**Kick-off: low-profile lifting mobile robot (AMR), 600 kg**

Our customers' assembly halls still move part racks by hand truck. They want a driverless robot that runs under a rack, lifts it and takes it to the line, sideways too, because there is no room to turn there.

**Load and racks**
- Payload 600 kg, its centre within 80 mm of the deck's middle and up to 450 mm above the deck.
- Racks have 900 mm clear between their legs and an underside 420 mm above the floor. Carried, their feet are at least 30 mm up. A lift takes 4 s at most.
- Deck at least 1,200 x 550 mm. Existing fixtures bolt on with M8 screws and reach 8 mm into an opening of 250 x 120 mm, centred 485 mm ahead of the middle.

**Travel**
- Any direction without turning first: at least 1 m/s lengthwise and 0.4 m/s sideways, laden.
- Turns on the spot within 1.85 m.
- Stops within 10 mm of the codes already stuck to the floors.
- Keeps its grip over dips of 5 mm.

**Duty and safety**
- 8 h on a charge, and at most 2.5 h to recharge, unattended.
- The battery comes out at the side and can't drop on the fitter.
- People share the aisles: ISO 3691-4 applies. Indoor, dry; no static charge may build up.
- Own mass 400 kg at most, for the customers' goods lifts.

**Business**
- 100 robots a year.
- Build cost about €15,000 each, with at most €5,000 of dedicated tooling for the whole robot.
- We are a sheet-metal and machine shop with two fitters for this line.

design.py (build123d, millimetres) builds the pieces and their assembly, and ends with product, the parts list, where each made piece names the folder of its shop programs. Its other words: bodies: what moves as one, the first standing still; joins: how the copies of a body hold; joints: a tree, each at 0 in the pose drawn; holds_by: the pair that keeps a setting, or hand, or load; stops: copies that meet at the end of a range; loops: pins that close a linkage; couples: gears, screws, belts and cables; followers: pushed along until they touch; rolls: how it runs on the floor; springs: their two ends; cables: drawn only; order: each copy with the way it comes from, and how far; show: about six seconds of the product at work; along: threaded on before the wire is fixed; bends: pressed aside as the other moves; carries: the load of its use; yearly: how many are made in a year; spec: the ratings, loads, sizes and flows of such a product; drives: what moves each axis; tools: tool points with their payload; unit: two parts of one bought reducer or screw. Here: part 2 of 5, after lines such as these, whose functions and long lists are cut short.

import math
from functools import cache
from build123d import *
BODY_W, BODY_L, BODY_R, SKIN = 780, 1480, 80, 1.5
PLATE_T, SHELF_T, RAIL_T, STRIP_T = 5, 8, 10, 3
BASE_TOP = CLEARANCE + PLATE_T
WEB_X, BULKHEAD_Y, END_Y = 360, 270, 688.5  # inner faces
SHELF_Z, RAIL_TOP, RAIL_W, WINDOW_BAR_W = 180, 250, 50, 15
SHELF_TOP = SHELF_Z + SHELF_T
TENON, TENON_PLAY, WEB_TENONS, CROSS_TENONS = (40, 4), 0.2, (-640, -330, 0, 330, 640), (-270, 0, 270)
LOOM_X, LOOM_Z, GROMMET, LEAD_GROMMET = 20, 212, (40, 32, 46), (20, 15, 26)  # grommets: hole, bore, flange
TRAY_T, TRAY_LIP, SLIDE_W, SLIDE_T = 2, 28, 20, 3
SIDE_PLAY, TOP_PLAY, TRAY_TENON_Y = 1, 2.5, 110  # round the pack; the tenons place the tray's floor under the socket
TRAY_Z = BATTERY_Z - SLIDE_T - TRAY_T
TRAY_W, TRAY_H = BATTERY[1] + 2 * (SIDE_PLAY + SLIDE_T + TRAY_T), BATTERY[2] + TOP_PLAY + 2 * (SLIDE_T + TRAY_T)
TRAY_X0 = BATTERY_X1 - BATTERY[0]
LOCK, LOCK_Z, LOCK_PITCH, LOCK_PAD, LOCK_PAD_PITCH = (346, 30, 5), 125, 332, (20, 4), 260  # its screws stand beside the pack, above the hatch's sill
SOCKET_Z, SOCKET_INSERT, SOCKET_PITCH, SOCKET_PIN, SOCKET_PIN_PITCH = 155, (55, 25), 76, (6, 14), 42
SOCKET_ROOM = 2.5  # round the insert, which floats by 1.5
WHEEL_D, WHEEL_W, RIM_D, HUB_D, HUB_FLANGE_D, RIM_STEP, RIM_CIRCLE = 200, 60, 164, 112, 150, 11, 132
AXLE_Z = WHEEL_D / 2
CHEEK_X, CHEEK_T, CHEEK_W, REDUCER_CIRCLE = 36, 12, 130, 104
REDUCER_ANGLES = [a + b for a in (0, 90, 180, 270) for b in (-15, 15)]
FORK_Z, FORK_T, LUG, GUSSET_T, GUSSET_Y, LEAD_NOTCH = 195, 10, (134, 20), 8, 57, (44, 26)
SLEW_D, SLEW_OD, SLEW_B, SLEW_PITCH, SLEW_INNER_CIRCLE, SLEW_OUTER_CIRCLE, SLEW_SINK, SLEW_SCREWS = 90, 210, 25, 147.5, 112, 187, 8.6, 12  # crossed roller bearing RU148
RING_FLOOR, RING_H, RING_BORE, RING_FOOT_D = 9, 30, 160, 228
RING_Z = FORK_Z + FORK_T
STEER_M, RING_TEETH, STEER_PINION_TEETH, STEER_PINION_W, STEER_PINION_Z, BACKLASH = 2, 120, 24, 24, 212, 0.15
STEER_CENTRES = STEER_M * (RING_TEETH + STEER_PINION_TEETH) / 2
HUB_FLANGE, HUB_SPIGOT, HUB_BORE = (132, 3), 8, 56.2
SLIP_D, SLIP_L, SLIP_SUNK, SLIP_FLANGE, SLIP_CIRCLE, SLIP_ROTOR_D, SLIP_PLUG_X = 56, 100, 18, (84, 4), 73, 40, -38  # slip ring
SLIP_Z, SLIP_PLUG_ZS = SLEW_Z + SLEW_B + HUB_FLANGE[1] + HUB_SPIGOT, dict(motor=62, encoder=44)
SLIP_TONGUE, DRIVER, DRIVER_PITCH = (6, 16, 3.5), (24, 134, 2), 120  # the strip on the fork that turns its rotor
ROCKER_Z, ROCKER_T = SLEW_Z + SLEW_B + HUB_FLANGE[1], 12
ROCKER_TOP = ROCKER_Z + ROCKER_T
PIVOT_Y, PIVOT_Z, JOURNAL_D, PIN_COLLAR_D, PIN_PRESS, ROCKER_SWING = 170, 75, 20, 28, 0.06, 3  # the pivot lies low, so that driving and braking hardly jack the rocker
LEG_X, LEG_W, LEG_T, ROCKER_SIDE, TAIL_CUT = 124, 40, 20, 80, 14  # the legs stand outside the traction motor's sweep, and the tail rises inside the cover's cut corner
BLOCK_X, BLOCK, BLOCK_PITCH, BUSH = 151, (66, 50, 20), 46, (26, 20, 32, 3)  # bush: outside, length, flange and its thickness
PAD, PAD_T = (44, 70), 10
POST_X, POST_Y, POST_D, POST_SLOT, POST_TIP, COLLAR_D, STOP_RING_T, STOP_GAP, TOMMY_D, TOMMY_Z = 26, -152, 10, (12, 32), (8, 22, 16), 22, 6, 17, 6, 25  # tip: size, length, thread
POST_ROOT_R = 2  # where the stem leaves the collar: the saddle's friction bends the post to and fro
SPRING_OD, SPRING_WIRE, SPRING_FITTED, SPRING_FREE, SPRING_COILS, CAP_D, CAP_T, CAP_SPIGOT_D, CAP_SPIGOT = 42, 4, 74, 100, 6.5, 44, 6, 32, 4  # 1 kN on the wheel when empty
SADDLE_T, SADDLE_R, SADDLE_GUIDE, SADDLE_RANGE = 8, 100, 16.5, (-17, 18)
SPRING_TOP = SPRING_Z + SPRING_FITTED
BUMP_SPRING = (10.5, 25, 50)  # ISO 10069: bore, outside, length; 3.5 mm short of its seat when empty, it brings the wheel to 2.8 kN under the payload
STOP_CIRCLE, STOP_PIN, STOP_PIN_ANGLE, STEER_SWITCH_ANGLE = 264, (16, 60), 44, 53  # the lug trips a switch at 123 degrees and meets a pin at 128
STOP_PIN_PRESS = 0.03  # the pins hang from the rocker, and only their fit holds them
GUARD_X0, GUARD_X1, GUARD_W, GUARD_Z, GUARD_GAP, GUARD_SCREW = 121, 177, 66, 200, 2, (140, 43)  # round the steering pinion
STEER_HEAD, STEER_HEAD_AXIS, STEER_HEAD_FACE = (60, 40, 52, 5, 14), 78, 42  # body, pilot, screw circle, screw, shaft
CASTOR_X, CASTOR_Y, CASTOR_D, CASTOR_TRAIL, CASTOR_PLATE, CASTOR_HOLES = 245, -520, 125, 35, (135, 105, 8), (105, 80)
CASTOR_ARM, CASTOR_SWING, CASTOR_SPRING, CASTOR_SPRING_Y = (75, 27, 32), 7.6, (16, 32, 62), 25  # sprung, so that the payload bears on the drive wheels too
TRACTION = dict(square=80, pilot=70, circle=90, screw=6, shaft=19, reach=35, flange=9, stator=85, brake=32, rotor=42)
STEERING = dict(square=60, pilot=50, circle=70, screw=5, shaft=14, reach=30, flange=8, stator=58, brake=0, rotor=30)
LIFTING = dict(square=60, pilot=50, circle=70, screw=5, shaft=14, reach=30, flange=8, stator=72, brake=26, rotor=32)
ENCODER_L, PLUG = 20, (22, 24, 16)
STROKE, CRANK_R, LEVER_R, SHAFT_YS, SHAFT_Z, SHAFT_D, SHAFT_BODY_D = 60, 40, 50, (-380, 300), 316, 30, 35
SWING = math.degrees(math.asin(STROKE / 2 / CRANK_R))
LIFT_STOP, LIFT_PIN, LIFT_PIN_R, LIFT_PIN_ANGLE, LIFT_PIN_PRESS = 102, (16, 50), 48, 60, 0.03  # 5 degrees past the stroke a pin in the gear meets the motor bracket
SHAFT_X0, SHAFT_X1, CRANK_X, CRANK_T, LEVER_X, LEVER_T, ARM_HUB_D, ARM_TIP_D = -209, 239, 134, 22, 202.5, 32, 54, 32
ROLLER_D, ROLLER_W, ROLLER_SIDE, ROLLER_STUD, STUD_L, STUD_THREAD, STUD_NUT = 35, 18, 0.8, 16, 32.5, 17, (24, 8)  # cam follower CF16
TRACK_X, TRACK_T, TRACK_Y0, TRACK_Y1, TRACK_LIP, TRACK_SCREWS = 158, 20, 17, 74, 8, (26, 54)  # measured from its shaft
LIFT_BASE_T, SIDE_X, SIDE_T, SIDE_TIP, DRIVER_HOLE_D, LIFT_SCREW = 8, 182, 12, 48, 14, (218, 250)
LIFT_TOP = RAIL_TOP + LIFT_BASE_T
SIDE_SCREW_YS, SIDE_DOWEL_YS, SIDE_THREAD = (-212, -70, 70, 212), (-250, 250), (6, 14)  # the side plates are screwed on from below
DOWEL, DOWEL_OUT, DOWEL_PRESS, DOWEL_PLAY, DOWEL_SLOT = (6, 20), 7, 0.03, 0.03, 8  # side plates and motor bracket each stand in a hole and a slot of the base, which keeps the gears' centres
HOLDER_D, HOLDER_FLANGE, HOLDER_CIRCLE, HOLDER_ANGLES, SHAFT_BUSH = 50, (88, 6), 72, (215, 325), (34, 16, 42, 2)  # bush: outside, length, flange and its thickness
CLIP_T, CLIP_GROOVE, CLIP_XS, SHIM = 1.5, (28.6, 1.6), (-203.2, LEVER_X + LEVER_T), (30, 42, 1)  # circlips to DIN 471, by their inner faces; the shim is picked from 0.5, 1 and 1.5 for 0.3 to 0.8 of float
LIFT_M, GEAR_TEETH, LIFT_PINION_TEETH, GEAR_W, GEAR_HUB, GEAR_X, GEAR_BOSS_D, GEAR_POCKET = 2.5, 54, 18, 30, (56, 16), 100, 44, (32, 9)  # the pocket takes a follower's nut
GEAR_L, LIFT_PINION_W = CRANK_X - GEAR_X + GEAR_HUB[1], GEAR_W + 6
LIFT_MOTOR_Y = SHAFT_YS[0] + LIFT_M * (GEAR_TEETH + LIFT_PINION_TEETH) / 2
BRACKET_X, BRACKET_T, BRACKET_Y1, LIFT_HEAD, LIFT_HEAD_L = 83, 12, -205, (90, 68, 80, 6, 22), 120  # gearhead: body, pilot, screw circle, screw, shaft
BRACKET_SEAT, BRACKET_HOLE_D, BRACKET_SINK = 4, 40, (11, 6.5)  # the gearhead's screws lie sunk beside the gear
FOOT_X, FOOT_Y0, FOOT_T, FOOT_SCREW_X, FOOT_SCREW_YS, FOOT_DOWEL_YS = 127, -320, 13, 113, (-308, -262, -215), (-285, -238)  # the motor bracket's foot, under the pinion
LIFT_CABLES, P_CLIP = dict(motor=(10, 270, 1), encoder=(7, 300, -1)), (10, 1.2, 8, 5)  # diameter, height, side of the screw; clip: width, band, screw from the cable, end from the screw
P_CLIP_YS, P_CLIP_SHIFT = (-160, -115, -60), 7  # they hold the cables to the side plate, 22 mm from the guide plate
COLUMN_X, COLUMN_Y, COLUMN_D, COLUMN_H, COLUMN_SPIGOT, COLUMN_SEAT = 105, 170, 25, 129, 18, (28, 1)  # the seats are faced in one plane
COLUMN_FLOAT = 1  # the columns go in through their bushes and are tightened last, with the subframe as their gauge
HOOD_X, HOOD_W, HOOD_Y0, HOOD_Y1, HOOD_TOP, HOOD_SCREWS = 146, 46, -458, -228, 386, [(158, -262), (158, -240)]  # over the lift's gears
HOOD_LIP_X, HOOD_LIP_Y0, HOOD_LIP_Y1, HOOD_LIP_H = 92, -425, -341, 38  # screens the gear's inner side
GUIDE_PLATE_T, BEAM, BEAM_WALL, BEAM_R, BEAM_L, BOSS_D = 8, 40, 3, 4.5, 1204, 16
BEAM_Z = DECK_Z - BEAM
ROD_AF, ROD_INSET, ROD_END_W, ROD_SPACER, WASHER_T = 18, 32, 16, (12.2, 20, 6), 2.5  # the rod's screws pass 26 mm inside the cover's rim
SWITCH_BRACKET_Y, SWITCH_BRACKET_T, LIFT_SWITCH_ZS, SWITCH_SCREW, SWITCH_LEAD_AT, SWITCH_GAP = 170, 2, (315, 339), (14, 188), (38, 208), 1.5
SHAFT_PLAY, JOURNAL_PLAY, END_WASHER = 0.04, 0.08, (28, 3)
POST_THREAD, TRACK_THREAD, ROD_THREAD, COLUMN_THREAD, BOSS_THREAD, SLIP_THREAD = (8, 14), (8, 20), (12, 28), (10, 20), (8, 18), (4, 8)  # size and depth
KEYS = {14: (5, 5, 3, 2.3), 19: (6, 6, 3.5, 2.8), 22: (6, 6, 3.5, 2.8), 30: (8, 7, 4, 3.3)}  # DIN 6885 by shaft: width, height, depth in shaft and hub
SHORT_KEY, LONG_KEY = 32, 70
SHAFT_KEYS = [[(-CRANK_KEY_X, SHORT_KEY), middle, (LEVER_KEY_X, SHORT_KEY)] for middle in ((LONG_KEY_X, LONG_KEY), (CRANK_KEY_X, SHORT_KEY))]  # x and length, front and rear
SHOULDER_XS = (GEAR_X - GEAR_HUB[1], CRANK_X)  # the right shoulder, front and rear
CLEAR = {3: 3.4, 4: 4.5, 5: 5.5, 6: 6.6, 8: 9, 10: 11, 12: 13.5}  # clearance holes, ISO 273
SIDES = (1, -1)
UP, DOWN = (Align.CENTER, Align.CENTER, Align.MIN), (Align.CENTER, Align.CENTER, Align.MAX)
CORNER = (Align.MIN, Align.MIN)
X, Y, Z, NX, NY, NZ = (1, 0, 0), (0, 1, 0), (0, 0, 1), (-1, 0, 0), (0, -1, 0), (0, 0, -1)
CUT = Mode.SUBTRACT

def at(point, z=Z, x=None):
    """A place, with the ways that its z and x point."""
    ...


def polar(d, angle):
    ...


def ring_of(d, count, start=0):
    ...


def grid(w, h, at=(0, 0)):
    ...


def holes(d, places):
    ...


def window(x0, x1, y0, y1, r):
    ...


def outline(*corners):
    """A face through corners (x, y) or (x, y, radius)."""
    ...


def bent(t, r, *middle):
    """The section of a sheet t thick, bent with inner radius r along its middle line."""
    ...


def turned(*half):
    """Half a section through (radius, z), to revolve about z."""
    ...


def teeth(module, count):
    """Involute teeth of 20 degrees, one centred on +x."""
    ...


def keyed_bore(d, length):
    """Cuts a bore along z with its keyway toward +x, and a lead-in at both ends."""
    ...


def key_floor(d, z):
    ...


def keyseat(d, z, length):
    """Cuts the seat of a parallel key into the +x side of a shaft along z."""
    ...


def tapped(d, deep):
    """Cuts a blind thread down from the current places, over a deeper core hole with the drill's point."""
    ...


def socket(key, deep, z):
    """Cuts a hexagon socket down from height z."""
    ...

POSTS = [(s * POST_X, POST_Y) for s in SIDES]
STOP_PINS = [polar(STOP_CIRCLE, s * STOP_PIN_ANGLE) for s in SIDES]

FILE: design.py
@cache
def make_battery_tray():
    """A channel whose lips hold the pack down; origin at the middle of its back edge, underneath."""
    t, length, y, top = TRAY_T, WEB_X + PLATE_T - TRAY_X0, (TRAY_W - TRAY_T) / 2, TRAY_H - TRAY_T / 2
    with BuildPart() as tray:
        extrude(Plane.YZ * bent(t, t, (TRAY_LIP - y, top), (-y, top), (-y, t / 2), (y, t / 2), (y, top), (y - TRAY_LIP, top)), length, dir=X)
        with Locations((0, -TRAY_TENON_Y), (0, TRAY_TENON_Y)):
            Box(*TENON[::-1], t, align=(Align.MAX, Align.CENTER, Align.MIN))
        with BuildSketch(Plane.XZ):
            with Locations((length / 2, 80)):
                with GridLocations(220, 0, 2, 1):
                    RectangleRounded(190, 70, 15)
        extrude(amount=TRAY_W, both=True, mode=CUT)
        with BuildSketch():
            with Locations((length / 2, 0)):
                RectangleRounded(390, 190, 20)
        extrude(amount=t, mode=CUT)
    return tray.part


@cache
def make_tray_foot():
    """Carries the tray's inner end and the socket, and stops the pack."""
    socket_z = SOCKET_Z - BASE_TOP
    with BuildPart() as foot:
        with BuildSketch():
            Rectangle(TRAY_W + 10, socket_z + 35, align=(Align.CENTER, Align.MIN))
            window(-130, 130, 14, TRAY_Z - BASE_TOP - 12, 12)
            with Locations((0, socket_z)):
                RectangleRounded(*(v + 2 * SOCKET_ROOM for v in SOCKET_INSERT), 3, mode=CUT)
            with Locations(*[(s * TRAY_TENON_Y, TRAY_Z - BASE_TOP) for s in SIDES]):  # the tray's tenons rest on these slots' floors
                Rectangle(TENON[0] + 2 * TENON_PLAY, PLATE_T, align=(Align.CENTER, Align.MIN), mode=CUT)
            holes(CLEAR[4], [(s * SOCKET_PITCH / 2, socket_z) for s in SIDES])
        extrude(amount=PLATE_T)
    return foot.part


@cache
def make_lock_plate():
    with BuildPart() as plate:
        with BuildSketch():
            RectangleRounded(*LOCK[:2], 5)
            holes(CLEAR[5], [(s * LOCK_PITCH / 2, 0) for s in SIDES])
        extrude(amount=LOCK[2])
    return plate.part


@cache
def make_lock_pad():
    """Is squeezed 0.5 between lock plate and pack."""
    d, h = LOCK_PAD
    with BuildPart() as pad:
        Cone(0.42 * d, d / 2, h, align=DOWN)
    return pad.part


# ================================================================ Servo motors: the flange's face at z = 0, the shaft along +z, plugs on +y
def motor_length(m):
    return m["stator"] + m["brake"] + ENCODER_L


def motor_section(m):
    """A square, relieved at the corners for the flange screws."""
    with BuildSketch() as sketch:
        Rectangle(m["square"], m["square"])
        with PolarLocations(m["circle"] / 2 + 6, 4, 45):
            RectangleRounded(2 * m["screw"] + 14, 2 * m["screw"] + 14, m["screw"], mode=CUT)
    return sketch.sketch


def motor_plug(m, z, plug_size=PLUG):
    with Locations((0, m["square"] / 2, z)):
        Box(plug_size[0], plug_size[2], plug_size[1], align=(Align.CENTER, Align.MIN, Align.CENTER))


def power_plug_z(m):
    return PLUG[1] / 2 + 4 - m["stator"]


def motor_stator(m):
    with BuildPart() as stator:
        with BuildSketch():
            RectangleRounded(m["square"], m["square"], 4)
            holes(CLEAR[m["screw"]], ring_of(m["circle"], 4, 45))
        extrude(amount=-m["flange"])
        extrude(motor_section(m), m["stator"], dir=NZ)
        Cylinder(m["pilot"] / 2 - 0.015, 3, align=UP)
        motor_plug(m, power_plug_z(m))
        Cylinder(m["shaft"] / 2 + 0.05, 2 * m["stator"], mode=CUT)
        with Locations((0, 0, -15)):
            Cylinder(m["rotor"] / 2 + 0.5, m["stator"] - 25, align=DOWN, mode=CUT)
    return stator.part


def motor_rotor(m):
    with BuildPart() as rotor:
        with Locations((0, 0, m["reach"])):
            Cylinder(m["shaft"] / 2, m["reach"] + motor_length(m) - 10, align=DOWN)
        chamfer(rotor.edges().group_by(Axis.Z)[-1], 0.5)
        with Locations((0, 0, -15.2)):
            Cylinder(m["rotor"] / 2, m["stator"] - 25.4, align=DOWN)
        with BuildSketch(key_floor(m["shaft"], m["reach"] - 13)):  # its key
            SlotOverall(20, KEYS[m["shaft"]][0])
        extrude(amount=KEYS[m["shaft"]][1])
    return rotor.part


def motor_brake(m):
    with BuildPart() as brake:
        extrude(Plane.XY.offset(-m["stator"]) * motor_section(m), m["brake"], dir=NZ)
        chamfer(brake.faces().filter_by(Plane.XY).edges(), 0.6)
        Cylinder(m["shaft"] / 2 + 0.05, 2 * motor_length(m), mode=CUT)
    return brake.part


def motor_encoder(m):
    end = -motor_length(m)
    with BuildPart() as encoder:
        extrude(Plane.XY.offset(end) * motor_section(m), ENCODER_L, dir=Z)
        motor_plug(m, end + ENCODER_L / 2, (18, 16, PLUG[2]))
        with Locations((0, 0, end + 9)):
            Cylinder(m["shaft"] / 2 + 0.05, ENCODER_L, align=UP, mode=CUT)
    return encoder.part


@cache
def make_traction_motor_stator():
    return motor_stator(TRACTION)


@cache
def make_traction_motor_rotor():
    return motor_rotor(TRACTION)


@cache
def make_traction_motor_brake():
    return motor_brake(TRACTION)


@cache
def make_traction_motor_encoder():
    return motor_encoder(TRACTION)


@cache
def make_steering_motor_stator():
    return motor_stator(STEERING)


@cache
def make_steering_motor_rotor():
    return motor_rotor(STEERING)


@cache
def make_steering_motor_encoder():
    return motor_encoder(STEERING)


@cache
def make_lift_motor_stator():
    return motor_stator(LIFTING)


@cache
def make_lift_motor_rotor():
    return motor_rotor(LIFTING)


@cache
def make_lift_motor_brake():
    return motor_brake(LIFTING)


@cache
def make_lift_motor_encoder():
    return motor_encoder(LIFTING)


def input_sleeve(shaft, start, grip, length):
    """A reducer's input, along -z from the motor's face: a keyed hub for the motor shaft, then the sun gear's stem."""
    width, _, _, deep = KEYS[shaft]
    with BuildPart() as sleeve:
        with Locations((0, 0, start)):
            Cylinder(shaft / 2 + 6, grip + 3, align=DOWN)
            Cylinder(6, length, align=DOWN)
            with Locations((0, 0, -16)):  # its bearing
                Cylinder(shaft / 2 + 9, 8)
            Cylinder(shaft / 2, grip, align=DOWN, mode=CUT)
            Box(shaft / 2 + deep, width, grip, align=(Align.MIN, Align.CENTER, Align.MAX), mode=CUT)
    return sleeve.part


def input_bearing_seat(shaft, start):
    with Locations((0, 0, start - 16)):
        Cylinder(shaft / 2 + 9.05, 8.1, mode=CUT)


# ================================================================ Drive module
HUB_SEAT = RIM_STEP - CHEEK_X  # the hub reducer's z = 0 lies on the cheek
HUB_END = -WHEEL_W / 2 - CHEEK_X


@cache
def make_hub_reducer_case():
    pilot = TRACTION["pilot"] / 2 - 0.015
    with BuildPart() as case:  # the ridge is the pair of hub bearings
        revolve(turned((17, 4), (pilot - 0.5, 4), (pilot, 3.5), (pilot, 0), (61, 0), (61, -12), (40, -12), (40, -20), (46, -20), (46, -48), (40, -48), (40, -56), (6.05, -56), (6.05, -28.2), (17, -28.2)), Axis.Z)
        with Locations(*[polar(REDUCER_CIRCLE, a) for a in REDUCER_ANGLES]):
            Cylinder(4, 12, align=DOWN, mode=CUT)
        with Locations((0, 0, CHEEK_T)):
            input_bearing_seat(TRACTION["shaft"], -9)
    return case.part


@cache
def make_hub_reducer_input():
    return input_sleeve(TRACTION["shaft"], -9, 28, 61)


@cache
def make_hub_reducer_output():
    r, flange = HUB_D / 2 - 0.02, HUB_FLANGE_D / 2
    with BuildPart() as hub:
        revolve(turned((40.05, -13), (flange, -13), (flange, HUB_SEAT), (r, HUB_SEAT), (r, HUB_END + 1), (r - 1, HUB_END), (50, HUB_END), (48, HUB_END - 4), (0, HUB_END - 4),
                       (0, -58.5), (40.05, -58.5), (40.05, -48.05), (46.05, -48.05), (46.05, -19.95), (40.05, -19.95)), Axis.Z)
        with Locations(*[(*p, HUB_SEAT) for p in ring_of(RIM_CIRCLE, 8)]):
            Cylinder(4, 12, align=UP, mode=CUT)
    return hub.part


RIM_SECTION = [(HUB_D / 2 + 1, -WHEEL_W / 2), (RIM_D / 2, -WHEEL_W / 2), (RIM_D / 2, WHEEL_W / 2), (HUB_FLANGE_D / 2 + 1, WHEEL_W / 2), (HUB_FLANGE_D / 2 + 1, RIM_STEP),
               (HUB_D / 2 + 1, RIM_STEP), (HUB_D / 2, RIM_STEP - 1), (HUB_D / 2, 1 - WHEEL_W / 2)]
RIM_SINK, RIM_SINK_D = 8, 14


@cache
def make_wheel_rim():
    with BuildPart() as rim:
        revolve(turned(*RIM_SECTION), Axis.Z)
        with Locations(Location((0, 0, -WHEEL_W / 2), (180, 0, 0))):
            with PolarLocations(RIM_CIRCLE / 2, 8):
                CounterBoreHole(CLEAR[8] / 2, RIM_SINK_D / 2, RIM_SINK)
    return rim.part


@cache
def make_tyre():
    w = WHEEL_W / 2
    with BuildPart() as tyre:
        revolve(turned((RIM_D / 2, -w), (WHEEL_D / 2, 1.5 - w, 5), (WHEEL_D / 2, w - 1.5, 5), (RIM_D / 2, w)), Axis.Z)
    return tyre.part


DRIVER_SCREWS, SLIP_SCREWS = [(0, s * DRIVER_PITCH / 2) for s in SIDES], ring_of(SLIP_CIRCLE, 3)


@cache
def make_fork_top(t=FORK_T):
    with BuildPart() as top:
        with BuildSketch():
            Circle(SLEW_OD / 2)
            with Locations((-LUG[0] / 2, 0)):  # stop lug
                RectangleRounded(*LUG, 3)
            window(-WHEEL_W / 2 - 14, CHEEK_X - 1, -48, 48, 10)
            window(0, CHEEK_X + 28, -LEAD_NOTCH[0] / 2, LEAD_NOTCH[0] / 2, 8)
            holes(8, ring_of(SLEW_OUTER_CIRCLE, SLEW_SCREWS))
            holes(4, DRIVER_SCREWS)
        extrude(amount=t)
    return top.part


@cache
def make_fork_cheek():
    top = FORK_Z - AXLE_Z
    with BuildPart() as cheek:
        with BuildSketch():
            Circle(CHEEK_W / 2)
            Rectangle(CHEEK_W, top, align=(Align.CENTER, Align.MIN))
            window(-LEAD_NOTCH[0] / 2, LEAD_NOTCH[0] / 2, top - LEAD_NOTCH[1], top + 20, 8)
            Circle(TRACTION["pilot"] / 2, mode=CUT)
            holes(TRACTION["screw"], ring_of(TRACTION["circle"], 4, 45))
            holes(CLEAR[8], [polar(REDUCER_CIRCLE, a) for a in REDUCER_ANGLES])
        extrude(amount=CHEEK_T)
    return cheek.part


@cache
def make_fork_gusset():
    with BuildPart() as gusset:
        extrude(outline((0, 0), (34, 0), (34, -8), (8, -64), (0, -64)), GUSSET_T, dir=Z)
    return gusset.part


RING_SECTION = [(RING_BORE / 2, 0), (RING_FOOT_D / 2, 0), (RING_FOOT_D / 2, RING_FLOOR), (STEER_M * (RING_TEETH + 2) / 2, RING_FLOOR), (STEER_M * (RING_TEETH + 2) / 2, RING_H),
                (SLEW_OD / 2 + 1, RING_H), (SLEW_OD / 2, RING_H - 1), (SLEW_OD / 2, RING_FLOOR), (RING_BORE / 2, RING_FLOOR)]


@cache
def make_ring_gear():
    with BuildPart() as gear:
        extrude(Plane.XY.offset(RING_FLOOR) * teeth(STEER_M, RING_TEETH), RING_H - RING_FLOOR, dir=Z)
        Cylinder(RING_FOOT_D / 2, RING_FLOOR, align=UP)
        revolve(turned((0, 0), RING_SECTION[0], *RING_SECTION[:4:-1], (0, RING_H)), Axis.Z, mode=CUT)
        with PolarLocations(SLEW_OUTER_CIRCLE / 2, SLEW_SCREWS):
            Cylinder(CLEAR[8] / 2, RING_FLOOR, align=UP, mode=CUT)
    return gear.part


@cache
def make_slewing_outer_ring():
    p, h, c, r = SLEW_PITCH / 2 + 0.25, 7.07, SLEW_B / 2, SLEW_OD / 2
    with BuildPart() as ring:
        revolve(turned((p, 0), (r - 1.25, 0), (r, 1.25), (r, SLEW_B - 1.25), (r - 1.25, SLEW_B), (p, SLEW_B), (p, c + h), (p + h, c), (p, c - h)), Axis.Z)
        with Locations((0, 0, SLEW_B)):
            with PolarLocations(SLEW_OUTER_CIRCLE / 2, SLEW_SCREWS):
                CounterBoreHole(CLEAR[8] / 2, 7, SLEW_SINK)
    return ring.part


@cache
def make_slewing_inner_ring():
    p, h, c, r = SLEW_PITCH / 2, 7.07, SLEW_B / 2, SLEW_D / 2
    with BuildPart() as ring:  # the row of crossed rollers is the ridge
        revolve(turned((r, 1.25), (r + 1.25, 0), (p - 0.25, 0), (p - 0.25, c - h), (p, c - h), (p + h, c), (p, c + h), (p - 0.25, c + h), (p - 0.25, SLEW_B), (r + 1.25, SLEW_B), (r, SLEW_B - 1.25)), Axis.Z)
        with PolarLocations(SLEW_INNER_CIRCLE / 2, SLEW_SCREWS):
            Cylinder(4, SLEW_B, align=UP, mode=CUT)
    return ring.part


def hub_section():
    bore, lower, upper, flange, t, s = HUB_BORE / 2, SLEW_D / 2 - 0.02, SLEW_D / 2 - 0.06, HUB_FLANGE[0] / 2, HUB_FLANGE[1], HUB_SPIGOT
    return [(bore + 0.5, -s), (lower - 1, -s), (lower, 1 - s), (lower, 0), (flange, 0), (flange, t), (upper, t), (upper, t + s - 1), (upper - 1, t + s), (bore + 0.5, t + s), (bore, t + s - 0.5), (bore, 0.5 - s)]


@cache
def make_steering_hub():
    with BuildPart() as hub:
        revolve(turned(*hub_section()), Axis.Z)
        with PolarLocations(SLEW_INNER_CIRCLE / 2, SLEW_SCREWS):
            Cylinder(CLEAR[8] / 2, HUB_FLANGE[1], align=UP, mode=CUT)
        with Locations(*[(*p, HUB_FLANGE[1] + HUB_SPIGOT) for p in SLIP_SCREWS]):
            tapped(*SLIP_THREAD)
    return hub.part


@cache
def make_slip_ring_stator():
    """Its flange seats on the steering hub at z = 0."""
    r, bore, top, (flange, t) = SLIP_D / 2, SLIP_ROTOR_D / 2 + 0.05, SLIP_L - SLIP_SUNK, SLIP_FLANGE
    with BuildPart() as stator:
        revolve(turned((bore, -SLIP_SUNK), (r - 0.5, -SLIP_SUNK), (r, 0.5 - SLIP_SUNK), (r, 0), (flange / 2, 0), (flange / 2, t), (r, t), (r, top, 2), (0, top), (0, top - 6), (bore, top - 6),
                       (bore, -1.95), (bore + 3, -1.95), (bore + 3, -10.05), (bore, -10.05)), Axis.Z)
        with Locations(*SLIP_SCREWS):
            Cylinder(CLEAR[4] / 2, t, align=UP, mode=CUT)
        with Locations(*[at((SLIP_PLUG_X, 0, z), X) for z in SLIP_PLUG_ZS.values()]):
            Cylinder(8, -SLIP_PLUG_X - r + 3, align=UP)
    return stator.part


@cache
def make_slip_ring_rotor():
    r, foot, top = SLIP_ROTOR_D / 2, RING_Z + DRIVER[2] + 0.5 - SLIP_Z, SLIP_L - SLIP_SUNK - 7
    with BuildPart() as rotor:  # the ridge is its bearing
        revolve(turned((0, foot), (r, foot), (r, -10), (r + 3, -10), (r + 3, -2), (r, -2), (r, top), (0, top)), Axis.Z)
        with Locations((0, 0, foot)):
            Box(*SLIP_TONGUE, align=DOWN)
        chamfer(rotor.edges().group_by(Axis.Z)[0], 0.8)
    return rotor.part


@cache
def make_slip_ring_driver():
    with BuildPart() as driver:
        with BuildSketch():
            RectangleRounded(*DRIVER[:2], 5)
            RectangleRounded(SLIP_TONGUE[0] + 0.2, SLIP_TONGUE[1] + 2, 0.5, mode=CUT)
            holes(CLEAR[4], DRIVER_SCREWS)
        extrude(amount=DRIVER[2])
    return driver.part


STEER_HEAD_SCREWS = [(STEER_CENTRES + x, y) for x, y in ring_of(STEER_HEAD[2], 4, 45)]
STEER_SWITCHES = [polar(STOP_CIRCLE, s * STEER_SWITCH_ANGLE) for s in SIDES]
GUARD_SCREWS = [(GUARD_SCREW[0], s * GUARD_SCREW[1]) for s in SIDES]


@cache
def make_rocker():
    side, back, nose, tail, seat = ROCKER_SIDE, PIVOT_Y + BEAM / 2 - BEAM_R, STEER_CENTRES + 36, POST_Y - 23, POST_X + 24
    with BuildPart() as rocker:
        with BuildSketch():
            add(outline((-side, back, 6), (side, back, 6), (side, 133, 6), (nose, 40, 12), (nose, -30, 12), (seat, tail, 6), (TAIL_CUT - seat, tail, 6), (-seat, tail + TAIL_CUT, 6), (-seat, -110, 20), (-side, -45, 20)))
            Circle(SLEW_D / 2, mode=CUT)
            holes(CLEAR[8], ring_of(SLEW_INNER_CIRCLE, SLEW_SCREWS))
            holes(STEER_HEAD[1], [(STEER_CENTRES, 0)])
            holes(CLEAR[5], STEER_HEAD_SCREWS)
            holes(STOP_PIN[0] - STOP_PIN_PRESS, STOP_PINS)
            holes(8, STEER_SWITCHES)
            holes(4, GUARD_SCREWS)
            with Locations(*[(x, y - POST_SLOT[1] / 2) for x, y in POSTS]):  # open toward the tail
                SlotOverall(2 * POST_SLOT[1], POST_SLOT[0], rotation=90, mode=CUT)
        extrude(amount=ROCKER_T)
    return rocker.part


@cache
def make_rocker_tube():
    return square_tube(2 * LEG_X)


@cache
def make_rocker_leg():
    """Origin on the pivot's axis, at the inner face."""
    with BuildPart() as leg:
        with BuildSketch():
            with Locations((0, -LEG_W / 2)):
                Rectangle(LEG_W, ROCKER_Z - PIVOT_Z + LEG_W / 2, align=(Align.CENTER, Align.MIN))
            Circle(JOURNAL_D / 2, mode=CUT)
        extrude(amount=LEG_T)
    return leg.part


@cache
def make_pinion_guard():
    """A trough under the steering pinion that keeps fingers out of the mesh; origin under the steering axis, at its underside."""
    t, y, top, ear = SKIN, (GUARD_W - SKIN) / 2, ROCKER_Z - GUARD_Z - SKIN / 2, GUARD_SCREW[1] + 7
    with BuildPart() as guard:
        extrude(Plane.YZ.offset(GUARD_X0) * bent(t, t, (-ear, top), (-y, top), (-y, t / 2), (y, t / 2), (y, top), (ear, top)), GUARD_X1 - GUARD_X0 - 3 * t, dir=X)
        extrude(Plane.XZ * outline((GUARD_X1, top), (GUARD_X1, 0, 2 * t), (GUARD_X1 - 3 * t, 0), (GUARD_X1 - 3 * t, t), (GUARD_X1 - t, t, t), (GUARD_X1 - t, top)), y - 2 * t, both=True)
        Cylinder(RING_SECTION[3][0] + GUARD_GAP, t, align=UP, mode=CUT)
        with Locations(*[(*p, top + t) for p in GUARD_SCREWS]):
            Hole(CLEAR[4] / 2, 2 * t)
    return guard.part


def pivot_section():
    seat, journal, thrust, end = (JOURNAL_D + PIN_PRESS) / 2, (JOURNAL_D - JOURNAL_PLAY) / 2, BLOCK_X - BUSH[3] - 0.3 - LEG_X, BLOCK_X + BLOCK[2] - LEG_X
    return [(0, 0), (seat - 1, 0), (seat, 1), (seat, LEG_T), (PIN_COLLAR_D / 2, LEG_T), (PIN_COLLAR_D / 2, thrust), (journal, thrust), (journal, end - 1), (journal - 1, end), (0, end)]


@cache
def make_pivot_pin():
    with BuildPart() as pin:
        revolve(turned(*pivot_section()), Axis.Z)
    return pin.part


@cache
def make_pivot_block():
    """Origin on the bore's axis, at the inner face."""
    w, h, t = BLOCK
    foot = BASE_TOP + PAD_T - PIVOT_Z
    with BuildPart() as block:
        with BuildSketch():
            with Locations((0, foot + h / 2)):
                RectangleRounded(w, h, 2)
        extrude(amount=t)
        revolve(turned((0, 0), (BUSH[0] / 2 + 0.5, 0), (BUSH[0] / 2, 0.5), (BUSH[0] / 2, t), (0, t)), Axis.Z, mode=CUT)
        with Locations(*[Location((s * BLOCK_PITCH / 2, foot + h, t / 2), (-90, 0, 0)) for s in SIDES]):
            Hole(CLEAR[8] / 2)
    return block.part


@cache
def make_pivot_bush():
    d, length, flange, t = BUSH
    with BuildPart() as bush:
        revolve(turned((JOURNAL_D / 2, t - length), (d / 2 - 0.6, t - length), (d / 2, t - length + 0.6), (d / 2, 0), (flange / 2, 0), (flange / 2, t), (JOURNAL_D / 2 + 0.6, t), (JOURNAL_D / 2, t - 0.6)), Axis.Z)
    return bush.part


COLLAR_H = ROCKER_Z - STOP_GAP - STOP_RING_T - SHELF_TOP
POST_SHOULDER = SPRING_TOP - CAP_SPIGOT - SHELF_TOP  # the cap is screwed down on it, which sets the springs
POST_H = POST_SHOULDER + POST_TIP[1]
POST_SECTION = [(0, 0), (COLLAR_D / 2, 0), (COLLAR_D / 2, COLLAR_H), (POST_D / 2, COLLAR_H, POST_ROOT_R), (POST_D / 2, POST_SHOULDER), (POST_TIP[0] / 2, POST_SHOULDER),
                (POST_TIP[0] / 2, POST_H - 0.8), (POST_TIP[0] / 2 - 0.8, POST_H), (0, POST_H)]


@cache
def make_spring_post():
    with BuildPart() as post:
        revolve(turned(*POST_SECTION), Axis.Z)
        with Locations(at((0, 0, 0), NZ)):
            tapped(*POST_THREAD)
        with Locations(Location((0, 0, TOMMY_Z), (90, 0, 0))):  # for a tommy bar
            Cylinder(TOMMY_D / 2, 2 * COLLAR_D, mode=CUT)
    return post.part


CAP_BORE = POST_TIP[0] + 0.2
CAP_SECTION = [(CAP_BORE / 2, CAP_T), (CAP_D / 2 - 1, CAP_T), (CAP_D / 2, CAP_T - 1), (CAP_D / 2, 0), (CAP_SPIGOT_D / 2, 0), (CAP_SPIGOT_D / 2, 1 - CAP_SPIGOT), (CAP_SPIGOT_D / 2 - 1, -CAP_SPIGOT),
               (CAP_BORE / 2, -CAP_SPIGOT)]


@cache
def make_spring_cap():
    with BuildPart() as cap:
        revolve(turned(*CAP_SECTION), Axis.Z)
    return cap.part


@cache
def make_spring_saddle():
    """Rides on both posts and keeps the springs upright; the rocker slides and rocks under its curved sole."""
    with BuildPart() as saddle:
        with BuildSketch():
            SlotCenterToCenter(2 * POST_X, CAP_D)
        extrude(amount=SADDLE_T)
        with Locations(at((0, 0, SADDLE_R), X, Y)):
            Cylinder(SADDLE_R, 2 * (POST_X + CAP_D), mode=Mode.INTERSECT)
        with Locations(*[(s * POST_X, 0, SADDLE_T) for s in SIDES]):
            Cylinder(CAP_SPIGOT_D / 2, SADDLE_GUIDE, align=UP)
            Cylinder(BUMP_SPRING[0] / 2, 2 * SADDLE_GUIDE, mode=CUT)
        chamfer(saddle.edges().group_by(Axis.Z)[-1].filter_by(lambda e: e.radius > POST_D), 1)
    return saddle.part


def washer(bore, d, t):
    with BuildPart() as ring:
        with BuildSketch():
            Circle(d / 2)
            Circle(bore / 2, mode=CUT)
        extrude(amount=t)
    return ring.part


@cache
def make_rocker_spring():
    return washer(SPRING_OD - 2 * SPRING_WIRE, SPRING_OD, SPRING_FITTED)


@cache
def make_bump_spring():
    return washer(*BUMP_SPRING)


@cache
def make_stop_ring():
    return washer(POST_D + 2 * POST_ROOT_R + 0.2, COLLAR_D + 1, STOP_RING_T)


@cache
def make_grommet(hole, bore, flange, panel):
    with BuildPart() as grommet:
        z = panel / 2
        revolve(turned((bore / 2, -z - 2), (flange / 2, -z - 2), (flange / 2, -z), (hole / 2, -z), (hole / 2, z), (flange / 2, z), (flange / 2, z + 2), (bore / 2, z + 2)), Axis.Z)
    return grommet.part

@cache
def make_lead_grommet(panel, blind=False):
    """For thick plate: a flange above, and a bead that springs out below."""
    hole, bore, flange = (d / 2 for d in LEAD_GROMMET)
    with BuildPart() as grommet:
        revolve(turned((bore, 2), (flange, 2), (flange, 0), (hole, 0), (hole, -panel), (hole + 0.6, -panel), (hole - 0.6, -panel - 2), (bore, -panel - 2)), Axis.Z)
        if blind:
            Cylinder(bore, 1, align=UP)
    return grommet.part


@cache
def make_steering_gearhead_case():
    """Seats on z = 0 with the output pointing down; the motor's face is toward +x."""
    d, pilot, circle, screw, _ = STEER_HEAD
    motor_face = Plane((STEER_HEAD_FACE, 0, STEER_HEAD_AXIS), Y, X)
    with BuildPart() as case:
        Cylinder(d / 2, STEER_HEAD_AXIS, align=UP)
        Cylinder(pilot / 2 - 0.015, 3, align=DOWN)
        with BuildSketch(motor_face):
            RectangleRounded(d, d, 4)
        extrude(amount=-STEER_HEAD_FACE - d / 2)
        with Locations(motor_face):
            Cylinder(STEERING["pilot"] / 2, 3.5, align=DOWN, mode=CUT)
            Cylinder(STEERING["shaft"] / 2 + 6.5, 34.2, align=DOWN, mode=CUT)
            Cylinder(6.05, 62.2, align=DOWN, mode=CUT)
            input_bearing_seat(STEERING["shaft"], -4)
            with Locations(*ring_of(STEERING["circle"], 4, 45)):
                Cylinder(STEERING["screw"] / 2, 14, align=DOWN, mode=CUT)
        revolve(turned((0, -3), (10.05, -3), (10.05, 14.95), (22.05, 14.95), (22.05, 55.05), (7.05, 55.05), (7.05, STEER_HEAD_AXIS), (0, STEER_HEAD_AXIS)), Axis.Z, mode=CUT)
        with Locations(*ring_of(circle, 4, 45)):
            Cylinder(screw / 2, 10, align=UP, mode=CUT)
    return case.part


@cache
def make_steering_gearhead_input():
    return input_sleeve(STEERING["shaft"], -4, 27, 58)


@cache
def make_steering_gearhead_output():
    r, end = STEER_HEAD[4] / 2, STEER_PINION_Z + 0.5 - ROCKER_TOP
    seat = STEER_PINION_Z + STEER_PINION_W - ROCKER_TOP
    with BuildPart() as shaft:
        revolve(turned((0, end), (r - 0.5, end), (r, end + 0.5), (r, seat), (10, seat), (10, 15), (22, 15), (22, 55), (7, 55), (7, STEER_HEAD_AXIS - 7), (0, STEER_HEAD_AXIS - 7)), Axis.Z)
        keyseat(STEER_HEAD[4], seat - STEER_PINION_W / 2, 20)
        with Locations((0, 0, end)):
            Cylinder(2.5, 13, align=UP, mode=CUT)
    return shaft.part


def pinion(module, count, width, bore):
    with BuildPart() as gear:
        extrude(teeth(module, count), width, dir=Z)
        keyed_bore(bore, width)
    return gear.part


@cache
def make_steering_pinion():
    return pinion(STEER_M, STEER_PINION_TEETH, STEER_PINION_W, STEER_HEAD[4])


CASTOR_AXLE_Z, CASTOR_PIVOT_Y = CASTOR_D / 2 - SHELF_Z, CASTOR_TRAIL - CASTOR_ARM[0]
CASTOR_AXLE, CASTOR_PIVOT = (Location((0, y, CASTOR_AXLE_Z), (0, 90, 0)) for y in (CASTOR_TRAIL, CASTOR_PIVOT_Y))
CASTOR_SEAT = CASTOR_AXLE_Z + CASTOR_ARM[1] / 2
CASTOR_CROWN = CASTOR_SEAT + CASTOR_SPRING[2]


@cache
def make_castor_plate():
    t = CASTOR_PLATE[2]
    with BuildPart() as plate:
        with BuildSketch():
            RectangleRounded(*CASTOR_PLATE[:2], 10)
            holes(CLEAR[10], grid(*CASTOR_HOLES))
        extrude(amount=-t)
        revolve(turned((0, -t), (42, -t), (42, -t - 8), (12, -t - 8), (12, -t - 22), (20, -t - 22), (20, -t - 28), (0, -t - 28)), Axis.Z)  # race and king pin
    return plate.part


@cache
def make_castor_fork():
    """The arm rests on its toe, and at the end of its travel meets the peg inside the spring."""
    top, y, r, peg, swing = -CASTOR_PLATE[2] - 8.05, CASTOR_PIVOT_Y, CASTOR_ARM[1] / 2, CASTOR_SPRING[0] / 2 - 2, math.radians(CASTOR_SWING)
    toe = CASTOR_AXLE_Z - r
    with BuildPart() as fork:
        revolve(turned((12.05, top), (45, top), (45, CASTOR_CROWN), (0, CASTOR_CROWN), (0, top - 20.1), (20.1, top - 20.1), (20.1, top - 13.9), (12.05, top - 13.9)), Axis.Z)
        extrude(Plane.YZ * outline((y - 4, CASTOR_CROWN), (y - 16, CASTOR_AXLE_Z), (y - 16, toe - 8, 8), (y + 34, toe - 8, 4), (y + 34, toe), (y + 18, toe), (y + 18, CASTOR_SEAT + 12),
                                   (y + 40, CASTOR_CROWN)), 8, both=True)
        with Locations(CASTOR_PIVOT):
            Cylinder(6, CASTOR_ARM[2])
        with Locations((0, CASTOR_SPRING_Y, CASTOR_CROWN)):
            Cylinder(peg, CASTOR_CROWN - CASTOR_AXLE_Z - r / math.cos(swing) - (CASTOR_SPRING_Y + peg - y) * math.tan(swing), align=DOWN)
    return fork.part


@cache
def make_castor_arm():
    length, h, w = CASTOR_ARM
    with BuildPart() as arm:
        with BuildSketch(Plane.YZ):
            with Locations((CASTOR_TRAIL - length / 2, CASTOR_AXLE_Z)):
                SlotCenterToCenter(length, h)
            holes(12.1, [(CASTOR_PIVOT_Y, CASTOR_AXLE_Z)])
            holes(20.1, [(CASTOR_TRAIL, CASTOR_AXLE_Z)])
        extrude(amount=w / 2, both=True)
        with Locations((0, CASTOR_PIVOT_Y, CASTOR_AXLE_Z)):
            Box(16.2, 46, h, mode=CUT)
    return arm.part


@cache
def make_castor_spring():
    return washer(*CASTOR_SPRING)


@cache
def make_castor_wheels():
    half = [(0, 41), (14, 41), (14, 37), (46, 37), (48, 43), (CASTOR_D / 2, 43, 5), (CASTOR_D / 2, 18, 5), (13, 18), (13, CASTOR_ARM[2] / 2 + 0.1), (10, CASTOR_ARM[2] / 2 + 0.1)]
    with BuildPart() as wheels:
        revolve(turned(*half, *[(c[0], -c[1], *c[2:]) for c in half[::-1]]), Axis.Z)
    return wheels.part


# ================================================================ Lift
LIFT_END = BULKHEAD_Y + PLATE_T
COLUMNS = grid(2 * COLUMN_X, 2 * COLUMN_Y)
LIFT_SCREWS = grid(2 * LIFT_SCREW[0], 2 * LIFT_SCREW[1])
BRACKET_Y0, NOSE_Y = LIFT_MOTOR_Y - 48, SHAFT_YS[0] + 23
COLUMN_Z = LIFT_TOP - COLUMN_SEAT[1]
HOLDER_SCREWS = [polar(HOLDER_CIRCLE, a) for a in HOLDER_ANGLES]
LIFT_PIN_AT = polar(2 * LIFT_PIN_R, LIFT_PIN_ANGLE)
SWITCH_SCREWS = [(s * SWITCH_SCREW[0], SWITCH_SCREW[1]) for s in SIDES]
SIDE_SCREWS, SIDE_DOWELS = ([(s * (SIDE_X + SIDE_T / 2), y) for s in SIDES for y in ys] for ys in (SIDE_SCREW_YS, SIDE_DOWEL_YS))
FOOT_SCREWS, FOOT_DOWELS = ([(FOOT_SCREW_X, y) for y in ys] for ys in (FOOT_SCREW_YS, FOOT_DOWEL_YS))
DOWELS = SIDE_DOWELS + FOOT_DOWELS  # in pairs: one in a hole, one in a slot
DOWEL_SEAT_D, DOWEL_DEEP = DOWEL[0] - DOWEL_PRESS, DOWEL[1] - DOWEL_OUT + 2
P_CLIPS = {name: [(y + side * P_CLIP_SHIFT, z) for y in P_CLIP_YS] for name, (_, z, side) in LIFT_CABLES.items()}
P_CLIP_SCREWS = [(y, z + side * (d / 2 + P_CLIP[2])) for name, (d, _, side) in LIFT_CABLES.items() for y, z in P_CLIPS[name]]


@cache
def make_lift_base(milled=True):
    ear, waist, y = LIFT_SCREW[0] + 15, SIDE_X + SIDE_T + 10, LIFT_END - RAIL_W
    with BuildPart() as base:
        with BuildSketch():
            half = [(ear, -LIFT_END, 5), (ear, -y, 5), (waist, -y, 10), (waist, y, 10), (ear, y, 5), (ear, LIFT_END, 5)]
            tongue = [(BRACKET_X - 12, -LIFT_END, 5), (BRACKET_X - 12, FOOT_Y0 - 2, 5), (FOOT_X + 3, FOOT_Y0 - 2, 5), (FOOT_X + 3, -LIFT_END, 5)]
            add(outline(*half, *[(-x, y, r) for x, y, r in half[::-1]], *tongue))
            RectangleRounded(2 * SIDE_X - 20, 2 * COLUMN_Y - 90, 20, mode=CUT)
            holes(COLUMN_SPIGOT + COLUMN_FLOAT, COLUMNS)
            holes(CLEAR[10], LIFT_SCREWS)
            holes(CLEAR[SIDE_THREAD[0]], SIDE_SCREWS)
            holes(8, FOOT_SCREWS)
            holes(4, SWITCH_SCREWS + HOOD_SCREWS)
            holes(LEAD_GROMMET[0], [SWITCH_LEAD_AT])
            if milled:
                holes(DOWEL[0] + DOWEL_PLAY, DOWELS[::2])
                with Locations(*DOWELS[1::2]):
                    SlotOverall(DOWEL_SLOT, DOWEL[0] + DOWEL_PLAY, rotation=90, mode=CUT)
        extrude(amount=LIFT_BASE_T)
        if milled:
            with Locations(*[(*p, LIFT_BASE_T) for p in COLUMNS]):
                Cylinder(COLUMN_SEAT[0] / 2, COLUMN_SEAT[1], align=DOWN, mode=CUT)
    return base.part


@cache
def make_lift_side_plate(stock=0):
    """The blank has stock on its foot and in its seats."""
    (front, rear), tip, top, slot, foot, r = SHAFT_YS, SIDE_TIP, BEAM_Z - 2, SHAFT_D + 2, LIFT_TOP - stock, DOWEL_SEAT_D / 2
    with BuildPart() as plate:
        with BuildSketch():
            add(outline((front - tip, top, 16), (front - tip, SHAFT_Z - 24, 10), (front - 20, LIFT_TOP + 7, 30), (-LIFT_END, LIFT_TOP + 4), (-LIFT_END, foot), (LIFT_END, foot), (LIFT_END, LIFT_TOP + 4),
                        (rear + 20, LIFT_TOP + 7, 30), (rear + tip, SHAFT_Z - 24, 10), (rear + tip, top, 16), (rear - 100, top, 20), (rear - 160, top - 32, 20),
                        (front + 220, top - 32, 20), (front + 160, top, 20)))
            with Locations(*[(y, SHAFT_Z) for y in SHAFT_YS]):  # the shafts drop in from above, and the holders' pilots place them
                Circle(HOLDER_D / 2 - stock, mode=CUT)
                Rectangle(slot, 2 * slot, align=(Align.CENTER, Align.MIN), mode=CUT)
            holes(8, [(y + a, SHAFT_Z + b) for y in SHAFT_YS for a, b in HOLDER_SCREWS])
            holes(DRIVER_HOLE_D, [(LIFT_MOTOR_Y, SHAFT_Z)])  # a driver passes here to the pinion's screw
            holes(4, P_CLIP_SCREWS)
        extrude(amount=SIDE_T)
        with Locations(*[at((y, LIFT_TOP, SIDE_T / 2), NY) for y in SIDE_SCREW_YS]):
            tapped(*SIDE_THREAD)
        for y in SIDE_DOWEL_YS:
            revolve(Pos(y, LIFT_TOP, SIDE_T / 2) * outline((0, 0), (r, 0), (r, DOWEL_DEEP), (0, DOWEL_DEEP + 0.6 * r)), Axis((y, 0, SIDE_T / 2), Y), mode=CUT)
    return plate.part


def on_foot(places):
    """Places of the lift's plan, on the motor bracket's sole."""
    return [(y - LIFT_MOTOR_Y, LIFT_TOP - SHAFT_Z, x - BRACKET_X) for x, y in places]


@cache
def make_motor_bracket():
    """Origin on the gearhead's axis, at its face; the hollow in its nose is the lift's upper stop."""
    y0, y1, nose, toe, shaft = (y - LIFT_MOTOR_Y for y in (BRACKET_Y0, BRACKET_Y1, NOSE_Y, FOOT_Y0, SHAFT_YS[0]))
    sole, (pin_y, pin_z), seat = LIFT_TOP - SHAFT_Z, polar(2 * LIFT_PIN_R, 180 - SWING + LIFT_STOP + LIFT_PIN_ANGLE), LIFT_HEAD[1] / 2
    with BuildPart() as bracket:
        with BuildSketch():
            add(outline((nose + 2, sole), (y1, sole), (y1, 20, 10), (40, 46, 20), (y0, 46, 12), (y0, sole + 34, 8), (nose - 2, sole + 26, 2)))
            holes(LIFT_PIN[0], [(shaft + pin_y, pin_z)])
            Circle(BRACKET_HOLE_D / 2, mode=CUT)
        extrude(amount=BRACKET_T)
        with Locations((toe, sole)):
            Box(y1 - toe, FOOT_T, FOOT_X - BRACKET_X, align=Align.MIN)
        revolve(turned((0, 0), (seat + 0.5, 0), (seat, 0.5), (seat, BRACKET_SEAT), (0, BRACKET_SEAT)), Axis.Z, mode=CUT)
        with Locations(*[(*p, BRACKET_T) for p in ring_of(LIFT_HEAD[2], 4, 45)]):
            CounterBoreHole(CLEAR[LIFT_HEAD[3]] / 2, BRACKET_SINK[0] / 2, BRACKET_SINK[1], BRACKET_T)
        for d, places in ((CLEAR[8], FOOT_SCREWS), (DOWEL_SEAT_D, FOOT_DOWELS)):
            with Locations(*[at(p, Y) for p in on_foot(places)]):
                Cylinder(d / 2, FOOT_T, align=UP, mode=CUT)
    return bracket.part


@cache
def make_p_clip(d):
    """Its legs lie on z = 0; the cable runs along y, and the screw stands at +x."""
    width, t, screw, end = P_CLIP
    with BuildPart() as clip:
        with BuildSketch(Plane.XZ):
            Rectangle(d / 2 + screw + end, 2 * t, align=CORNER)
            with Locations((0, d / 2 + t)):
                Circle(d / 2 + t)
                Circle(d / 2, mode=CUT)
        extrude(amount=width / 2, both=True)
        with Locations((d / 2 + screw, 0, 2 * t)):
            Hole(CLEAR[4] / 2)
    return clip.part


def cross_shaft(e):
    """Its shoulders place gear and cranks, and a circlip at each end places it in its bushes."""
    r, body, left, right = (SHAFT_D - SHAFT_PLAY) / 2, SHAFT_BODY_D / 2, -CRANK_X, SHOULDER_XS[e]
    with BuildPart() as shaft:
        revolve(turned((0, SHAFT_X0), (r - 0.7, SHAFT_X0), (r, SHAFT_X0 + 0.7), (r, left), (body, left), (body, right), (r, right), (r, SHAFT_X1 - 0.7), (r - 0.7, SHAFT_X1), (0, SHAFT_X1)), Axis.Z)
        for x in CLIP_XS:
            outer = x + math.copysign(CLIP_GROOVE[1], x)
            revolve(turned((CLIP_GROOVE[0] / 2, x), (body, x), (body, outer), (CLIP_GROOVE[0] / 2, outer)), Axis.Z, mode=CUT)
        for x, length in SHAFT_KEYS[e]:
            keyseat(SHAFT_D, x, length)
    return shaft.part


@cache
def make_lift_shaft():
    return cross_shaft(0)


@cache
def make_idler_shaft():
    return cross_shaft(1)


@cache
def make_shaft_circlip():
    inner, lug, back = CLIP_GROOVE[0] / 2, 5, 3.5
    with BuildPart() as ring:
        with BuildSketch():
            with Locations((0, 0.2 * back)):
                Circle(inner + 0.8 * back)
            Rectangle(12.2, inner + lug, align=(Align.CENTER, Align.MAX))
            Circle(inner + lug, mode=Mode.INTERSECT)
            Circle(inner, mode=CUT)
            Rectangle(4.2, 2 * inner, align=(Align.CENTER, Align.MAX), mode=CUT)
            holes(2, [(s * 4.1, -inner - lug / 2) for s in SIDES])
        extrude(amount=CLIP_T)
    return ring.part


def arm_outline(tip, hub_d=ARM_HUB_D, tip_d=ARM_TIP_D):
    """Hub and tip, joined by their tangents."""
    reach, way = math.hypot(*tip), math.degrees(math.atan2(tip[1], tip[0]))
    lean = math.degrees(math.acos((hub_d - tip_d) / 2 / reach))
    at_tip = lambda a: tuple(p + q for p, q in zip(tip, polar(tip_d, a)))
    with BuildSketch() as sketch:
        with BuildLine():
            ThreePointArc(polar(hub_d, way + lean), polar(hub_d, way + 180), polar(hub_d, way - lean))
            Line(polar(hub_d, way - lean), at_tip(way - lean))
            ThreePointArc(at_tip(way - lean), at_tip(way), at_tip(way + lean))
            Line(at_tip(way + lean), polar(hub_d, way + lean))
        make_face()
    return sketch.sketch


def set_screw_hole(d, z):
    with Locations(Location((0, 0, z), (0, 90, 0))):
        Cylinder(4, d, align=UP, mode=CUT)


def arm(tip, hole, t):
    with BuildPart() as part:
        extrude(arm_outline(tip), t, dir=Z)
        keyed_bore(SHAFT_D, t)
        with Locations(tip):
            Cylinder(hole / 2, t, align=UP, mode=CUT)
        set_screw_hole(ARM_HUB_D, t / 2)
    return part.part


@cache
def make_lift_crank():
    return arm((-CRANK_R, 0), ROLLER_STUD, CRANK_T)


@cache
def make_lift_lever():
    return arm((0, -LEVER_R), ROD_THREAD[0], LEVER_T)


@cache
def make_lift_gear():
    with BuildPart() as gear:
        Cylinder(GEAR_HUB[0] / 2, GEAR_HUB[1], align=UP)
        extrude(Plane.XY.offset(GEAR_HUB[1]) * teeth(LIFT_M, GEAR_TEETH), GEAR_W, dir=Z)
        Cylinder(GEAR_BOSS_D / 2, GEAR_L, align=UP)
        keyed_bore(SHAFT_D, GEAR_L)
        set_screw_hole(GEAR_HUB[0] / 2 + 1, GEAR_HUB[1] / 2)
        with Locations((-CRANK_R, 0, GEAR_HUB[1] + GEAR_W)):
            Cylinder(GEAR_POCKET[0] / 2, GEAR_POCKET[1], align=DOWN, mode=CUT)
        with Locations(LIFT_PIN_AT):
            Cylinder((LIFT_PIN[0] - LIFT_PIN_PRESS) / 2, GEAR_L, align=UP, mode=CUT)
    return gear.part


@cache
def make_lift_pinion():
    return pinion(LIFT_M, LIFT_PINION_TEETH, LIFT_PINION_W, LIFT_HEAD[4])


@cache
def make_lift_pinion_washer():
    return washer(CLEAR[6], *END_WASHER)


@cache
def make_gear_hood():
    """A wall beside the lift's gears, with a roof, its lip, two ends and a foot; the crank swings in its arch."""
    t, x, far, shaft = SKIN, HOOD_X - SKIN / 2, HOOD_X - HOOD_W, SHAFT_YS[0]
    low, high, y0, y1 = LIFT_TOP + 2 * t, HOOD_TOP - 2 * t, HOOD_Y0 + 2 * t, HOOD_Y1 - 2 * t
    with BuildPart() as hood:
        extrude(Plane.XY.offset(low + 2 * t) * bent(t, t, (far, HOOD_Y0 + t / 2), (x, HOOD_Y0 + t / 2), (x, HOOD_Y1 - t / 2), (far, HOOD_Y1 - t / 2)), high - low - 4 * t, dir=Z)
        extrude(Plane.XZ.offset(-y0 - t) * bent(t, t, (x, low + 2 * t), (x, HOOD_TOP - t / 2), (far, HOOD_TOP - t / 2)), y1 - y0 - 2 * t, dir=Y)
        extrude(Plane.XZ.offset(t - y1) * bent(t, t, (x, low + 2 * t), (x, LIFT_TOP + t / 2), (HOOD_SCREWS[0][0] + 8, LIFT_TOP + t / 2)), LIFT_END + y1 - 2 * t, dir=NY)
        with BuildSketch(Plane.YZ):
            with Locations((shaft - ARM_HUB_D / 2 - 5, SHAFT_Z + (STROKE + ARM_TIP_D) / 2 + 6)):
                RectangleRounded((ARM_HUB_D + ARM_TIP_D) / 2 + CRANK_R + 8, SHAFT_Z, 16, align=(Align.MIN, Align.MAX))
        extrude(amount=HOOD_X, mode=CUT)
        roof, lip = HOOD_TOP - t / 2, HOOD_LIP_X + t / 2
        extrude(Plane.XZ.offset(-HOOD_LIP_Y0) * bent(t, t, (far, roof), (lip, roof), (lip, HOOD_TOP - HOOD_LIP_H)), HOOD_LIP_Y1 - HOOD_LIP_Y0, dir=Y)
        with BuildSketch(Plane.XY.offset(HOOD_TOP)):  # the gear's crown stands in this window, close under the deck
            with Locations((GEAR_X + GEAR_W / 2, shaft)):
                RectangleRounded(GEAR_W + 4, 54, 3)
        extrude(amount=-t, mode=CUT)
        with Locations((FOOT_X + 4, HOOD_Y1, LIFT_TOP + FOOT_T + 3)):  # the motor bracket's foot passes under its end
            Box(HOOD_W, 2 * t, FOOT_T, align=Align.MAX, mode=CUT)
        with Locations(*[(*p, LIFT_TOP + t) for p in HOOD_SCREWS]):
            Hole(CLEAR[4] / 2, t)
    return hood.part


LIFT_PINION_SEAT = GEAR_X + (GEAR_W - LIFT_PINION_W) / 2 - BRACKET_X


@cache
def make_lift_gearhead_case():
    d, pilot, circle, screw, _ = LIFT_HEAD
    with BuildPart() as case:
        Cylinder(d / 2, LIFT_HEAD_L - 18, align=DOWN)
        Cylinder(pilot / 2 - 0.015, 3, align=UP)
        with BuildSketch(Plane.XY.offset(-LIFT_HEAD_L)):
            RectangleRounded(LIFTING["square"], LIFTING["square"], 4)
            holes(LIFTING["screw"], ring_of(LIFTING["circle"], 4, 45))
        extrude(amount=18)
        end = -LIFT_HEAD_L
        revolve(turned((0, 3), (14.05, 3), (14.05, -14.95), (30.05, -14.95), (30.05, -70.05), (6.05, -70.05), (6.05, end + 34.2), (13.5, end + 34.2), (13.5, end + 3.5), (25, end + 3.5), (25, end), (0, end)), Axis.Z, mode=CUT)
        with Locations(*ring_of(circle, 4, 45)):
            Cylinder(screw / 2, 12, align=DOWN, mode=CUT)
        with Locations(at((0, 0, end), NZ)):
            input_bearing_seat(LIFTING["shaft"], -4)
    return case.part


@cache
def make_lift_gearhead_input():
    return input_sleeve(LIFTING["shaft"], -4, 27, LIFT_HEAD_L - 60)


@cache
def make_lift_gearhead_output():
    r, seat = LIFT_HEAD[4] / 2, LIFT_PINION_SEAT
    end = seat + LIFT_PINION_W - 0.5
    with BuildPart() as shaft:
        revolve(turned((0, end), (r - 0.5, end), (r, end - 0.5), (r, seat), (14, seat), (14, -15), (30, -15), (30, -70), (6.2, -70), (6.2, -55.8), (0, -55.8)), Axis.Z)
        keyseat(LIFT_HEAD[4], seat + LIFT_PINION_W / 2, SHORT_KEY)
        with Locations((0, 0, end)):
            Cylinder(3, 20, align=DOWN, mode=CUT)
    return shaft.part


def holder_section():
    bore, pilot, (flange, t), lead = SHAFT_BUSH[0] / 2, HOLDER_D / 2 - 0.02, HOLDER_FLANGE, SHAFT_BUSH[3]
    return [(bore, -SIDE_T), (pilot - 1, -SIDE_T), (pilot, 1 - SIDE_T), (pilot, 0), (flange / 2, 0), (flange / 2, t), (bore + lead, t), (bore, t - lead)]


@cache
def make_bearing_holder():
    """Its flange seats on the side plate at z = 0."""
    with BuildPart() as holder:
        revolve(turned(*holder_section()), Axis.Z)
        with Locations(*HOLDER_SCREWS):
            Cylinder(CLEAR[8] / 2, HOLDER_FLANGE[1], align=UP, mode=CUT)
    return holder.part


@cache
def make_shaft_bush():
    d, length, flange, t = SHAFT_BUSH
    with BuildPart() as bush:
        revolve(turned((SHAFT_D / 2, t - length), (d / 2 - 0.4, t - length), (d / 2, t - length + 1), (d / 2, 0), (flange / 2, 0), (flange / 2, t), (SHAFT_D / 2, t, 0.9 * t)), Axis.Z)
    return bush.part


@cache
def make_cam_follower_stud():
    """The plain shank sits in the crank's reamed hole, and a nut holds it."""
    r, side, top = ROLLER_STUD / 2, ROLLER_SIDE - 0.05, ROLLER_W + 2 * ROLLER_SIDE
    with BuildPart() as stud:
        revolve(turned((0, -STUD_L), (r - 1, -STUD_L), (r, 1 - STUD_L), (r, 0), (13, 0), (13, side), (11, side), (11, top - side), (13, top - side), (13, top), (0, top)), Axis.Z)
        socket(6, 6, top)
    return stud.part


@cache
def make_cam_follower_roller():
    return washer(22.06, ROLLER_D, ROLLER_W)


ROLLER_Z = SHAFT_Z - STROKE / 2
TRACK_TOP, TRACK_SLOT = BEAM_Z - ROLLER_Z, ROLLER_D + 0.3


@cache
def make_roller_track():
    """x from its shaft, y from the roller's axis."""
    up, end = ROLLER_D / 2, CRANK_R + ROLLER_D / 2 + 2.5
    low = up - TRACK_SLOT
    with BuildPart() as track:
        extrude(outline((TRACK_Y0, TRACK_TOP), (TRACK_Y0, up, 1), (end, up, 9), (end, low, 9), (TRACK_Y0, low, 1), (TRACK_Y0, low - TRACK_LIP), (TRACK_Y1, low - TRACK_LIP, 12), (TRACK_Y1, TRACK_TOP)), TRACK_T, dir=Z)
        with Locations(*[Location((y, TRACK_TOP, TRACK_T / 2), (-90, 0, 0)) for y in TRACK_SCREWS]):
            tapped(*TRACK_THREAD)
    return track.part


ROD_L = SHAFT_YS[1] - SHAFT_YS[0] - 2 * ROD_INSET


@cache
def make_coupling_rod():
    with BuildPart() as rod:
        with BuildSketch():
            RegularPolygon(ROD_AF / 2, 6, major_radius=False)
        extrude(amount=ROD_L / 2, both=True)
        with Locations((0, 0, ROD_L / 2), Location((0, 0, -ROD_L / 2), (180, 0, 0))):
            tapped(*ROD_THREAD)
    return rod.part


@cache
def make_rod_spacer():
    return washer(*ROD_SPACER)


@cache
def make_rod_end_body():
    with BuildPart() as body:
        Cylinder(16, 12, rotation=(90, 0, 0))
        revolve(turned((0, -13.5), (6, -13.5), (6, -52.2), (4.8, -54), (0, -54)), Axis.Z)
        Sphere(11.145, mode=CUT)
    return body.part


@cache
def make_rod_end_ball():
    with BuildPart() as ball:
        Sphere(11.115)
        Box(24, ROD_END_W, 24, mode=Mode.INTERSECT)
        Cylinder(6, ROD_END_W, rotation=(90, 0, 0), mode=CUT)
    return ball.part


COLUMN_FOOT = RAIL_TOP + 0.5 - COLUMN_Z
COLUMN_SECTION = [(0, COLUMN_FOOT), (COLUMN_SPIGOT / 2 - 0.52, COLUMN_FOOT), (COLUMN_SPIGOT / 2 - 0.02, COLUMN_FOOT + 0.5), (COLUMN_SPIGOT / 2 - 0.02, 0), (COLUMN_D / 2 - 0.5, 0), (COLUMN_D / 2, 0.5),
                  (COLUMN_D / 2, COLUMN_H - 2), (COLUMN_D / 2 - 1, COLUMN_H), (0, COLUMN_H)]
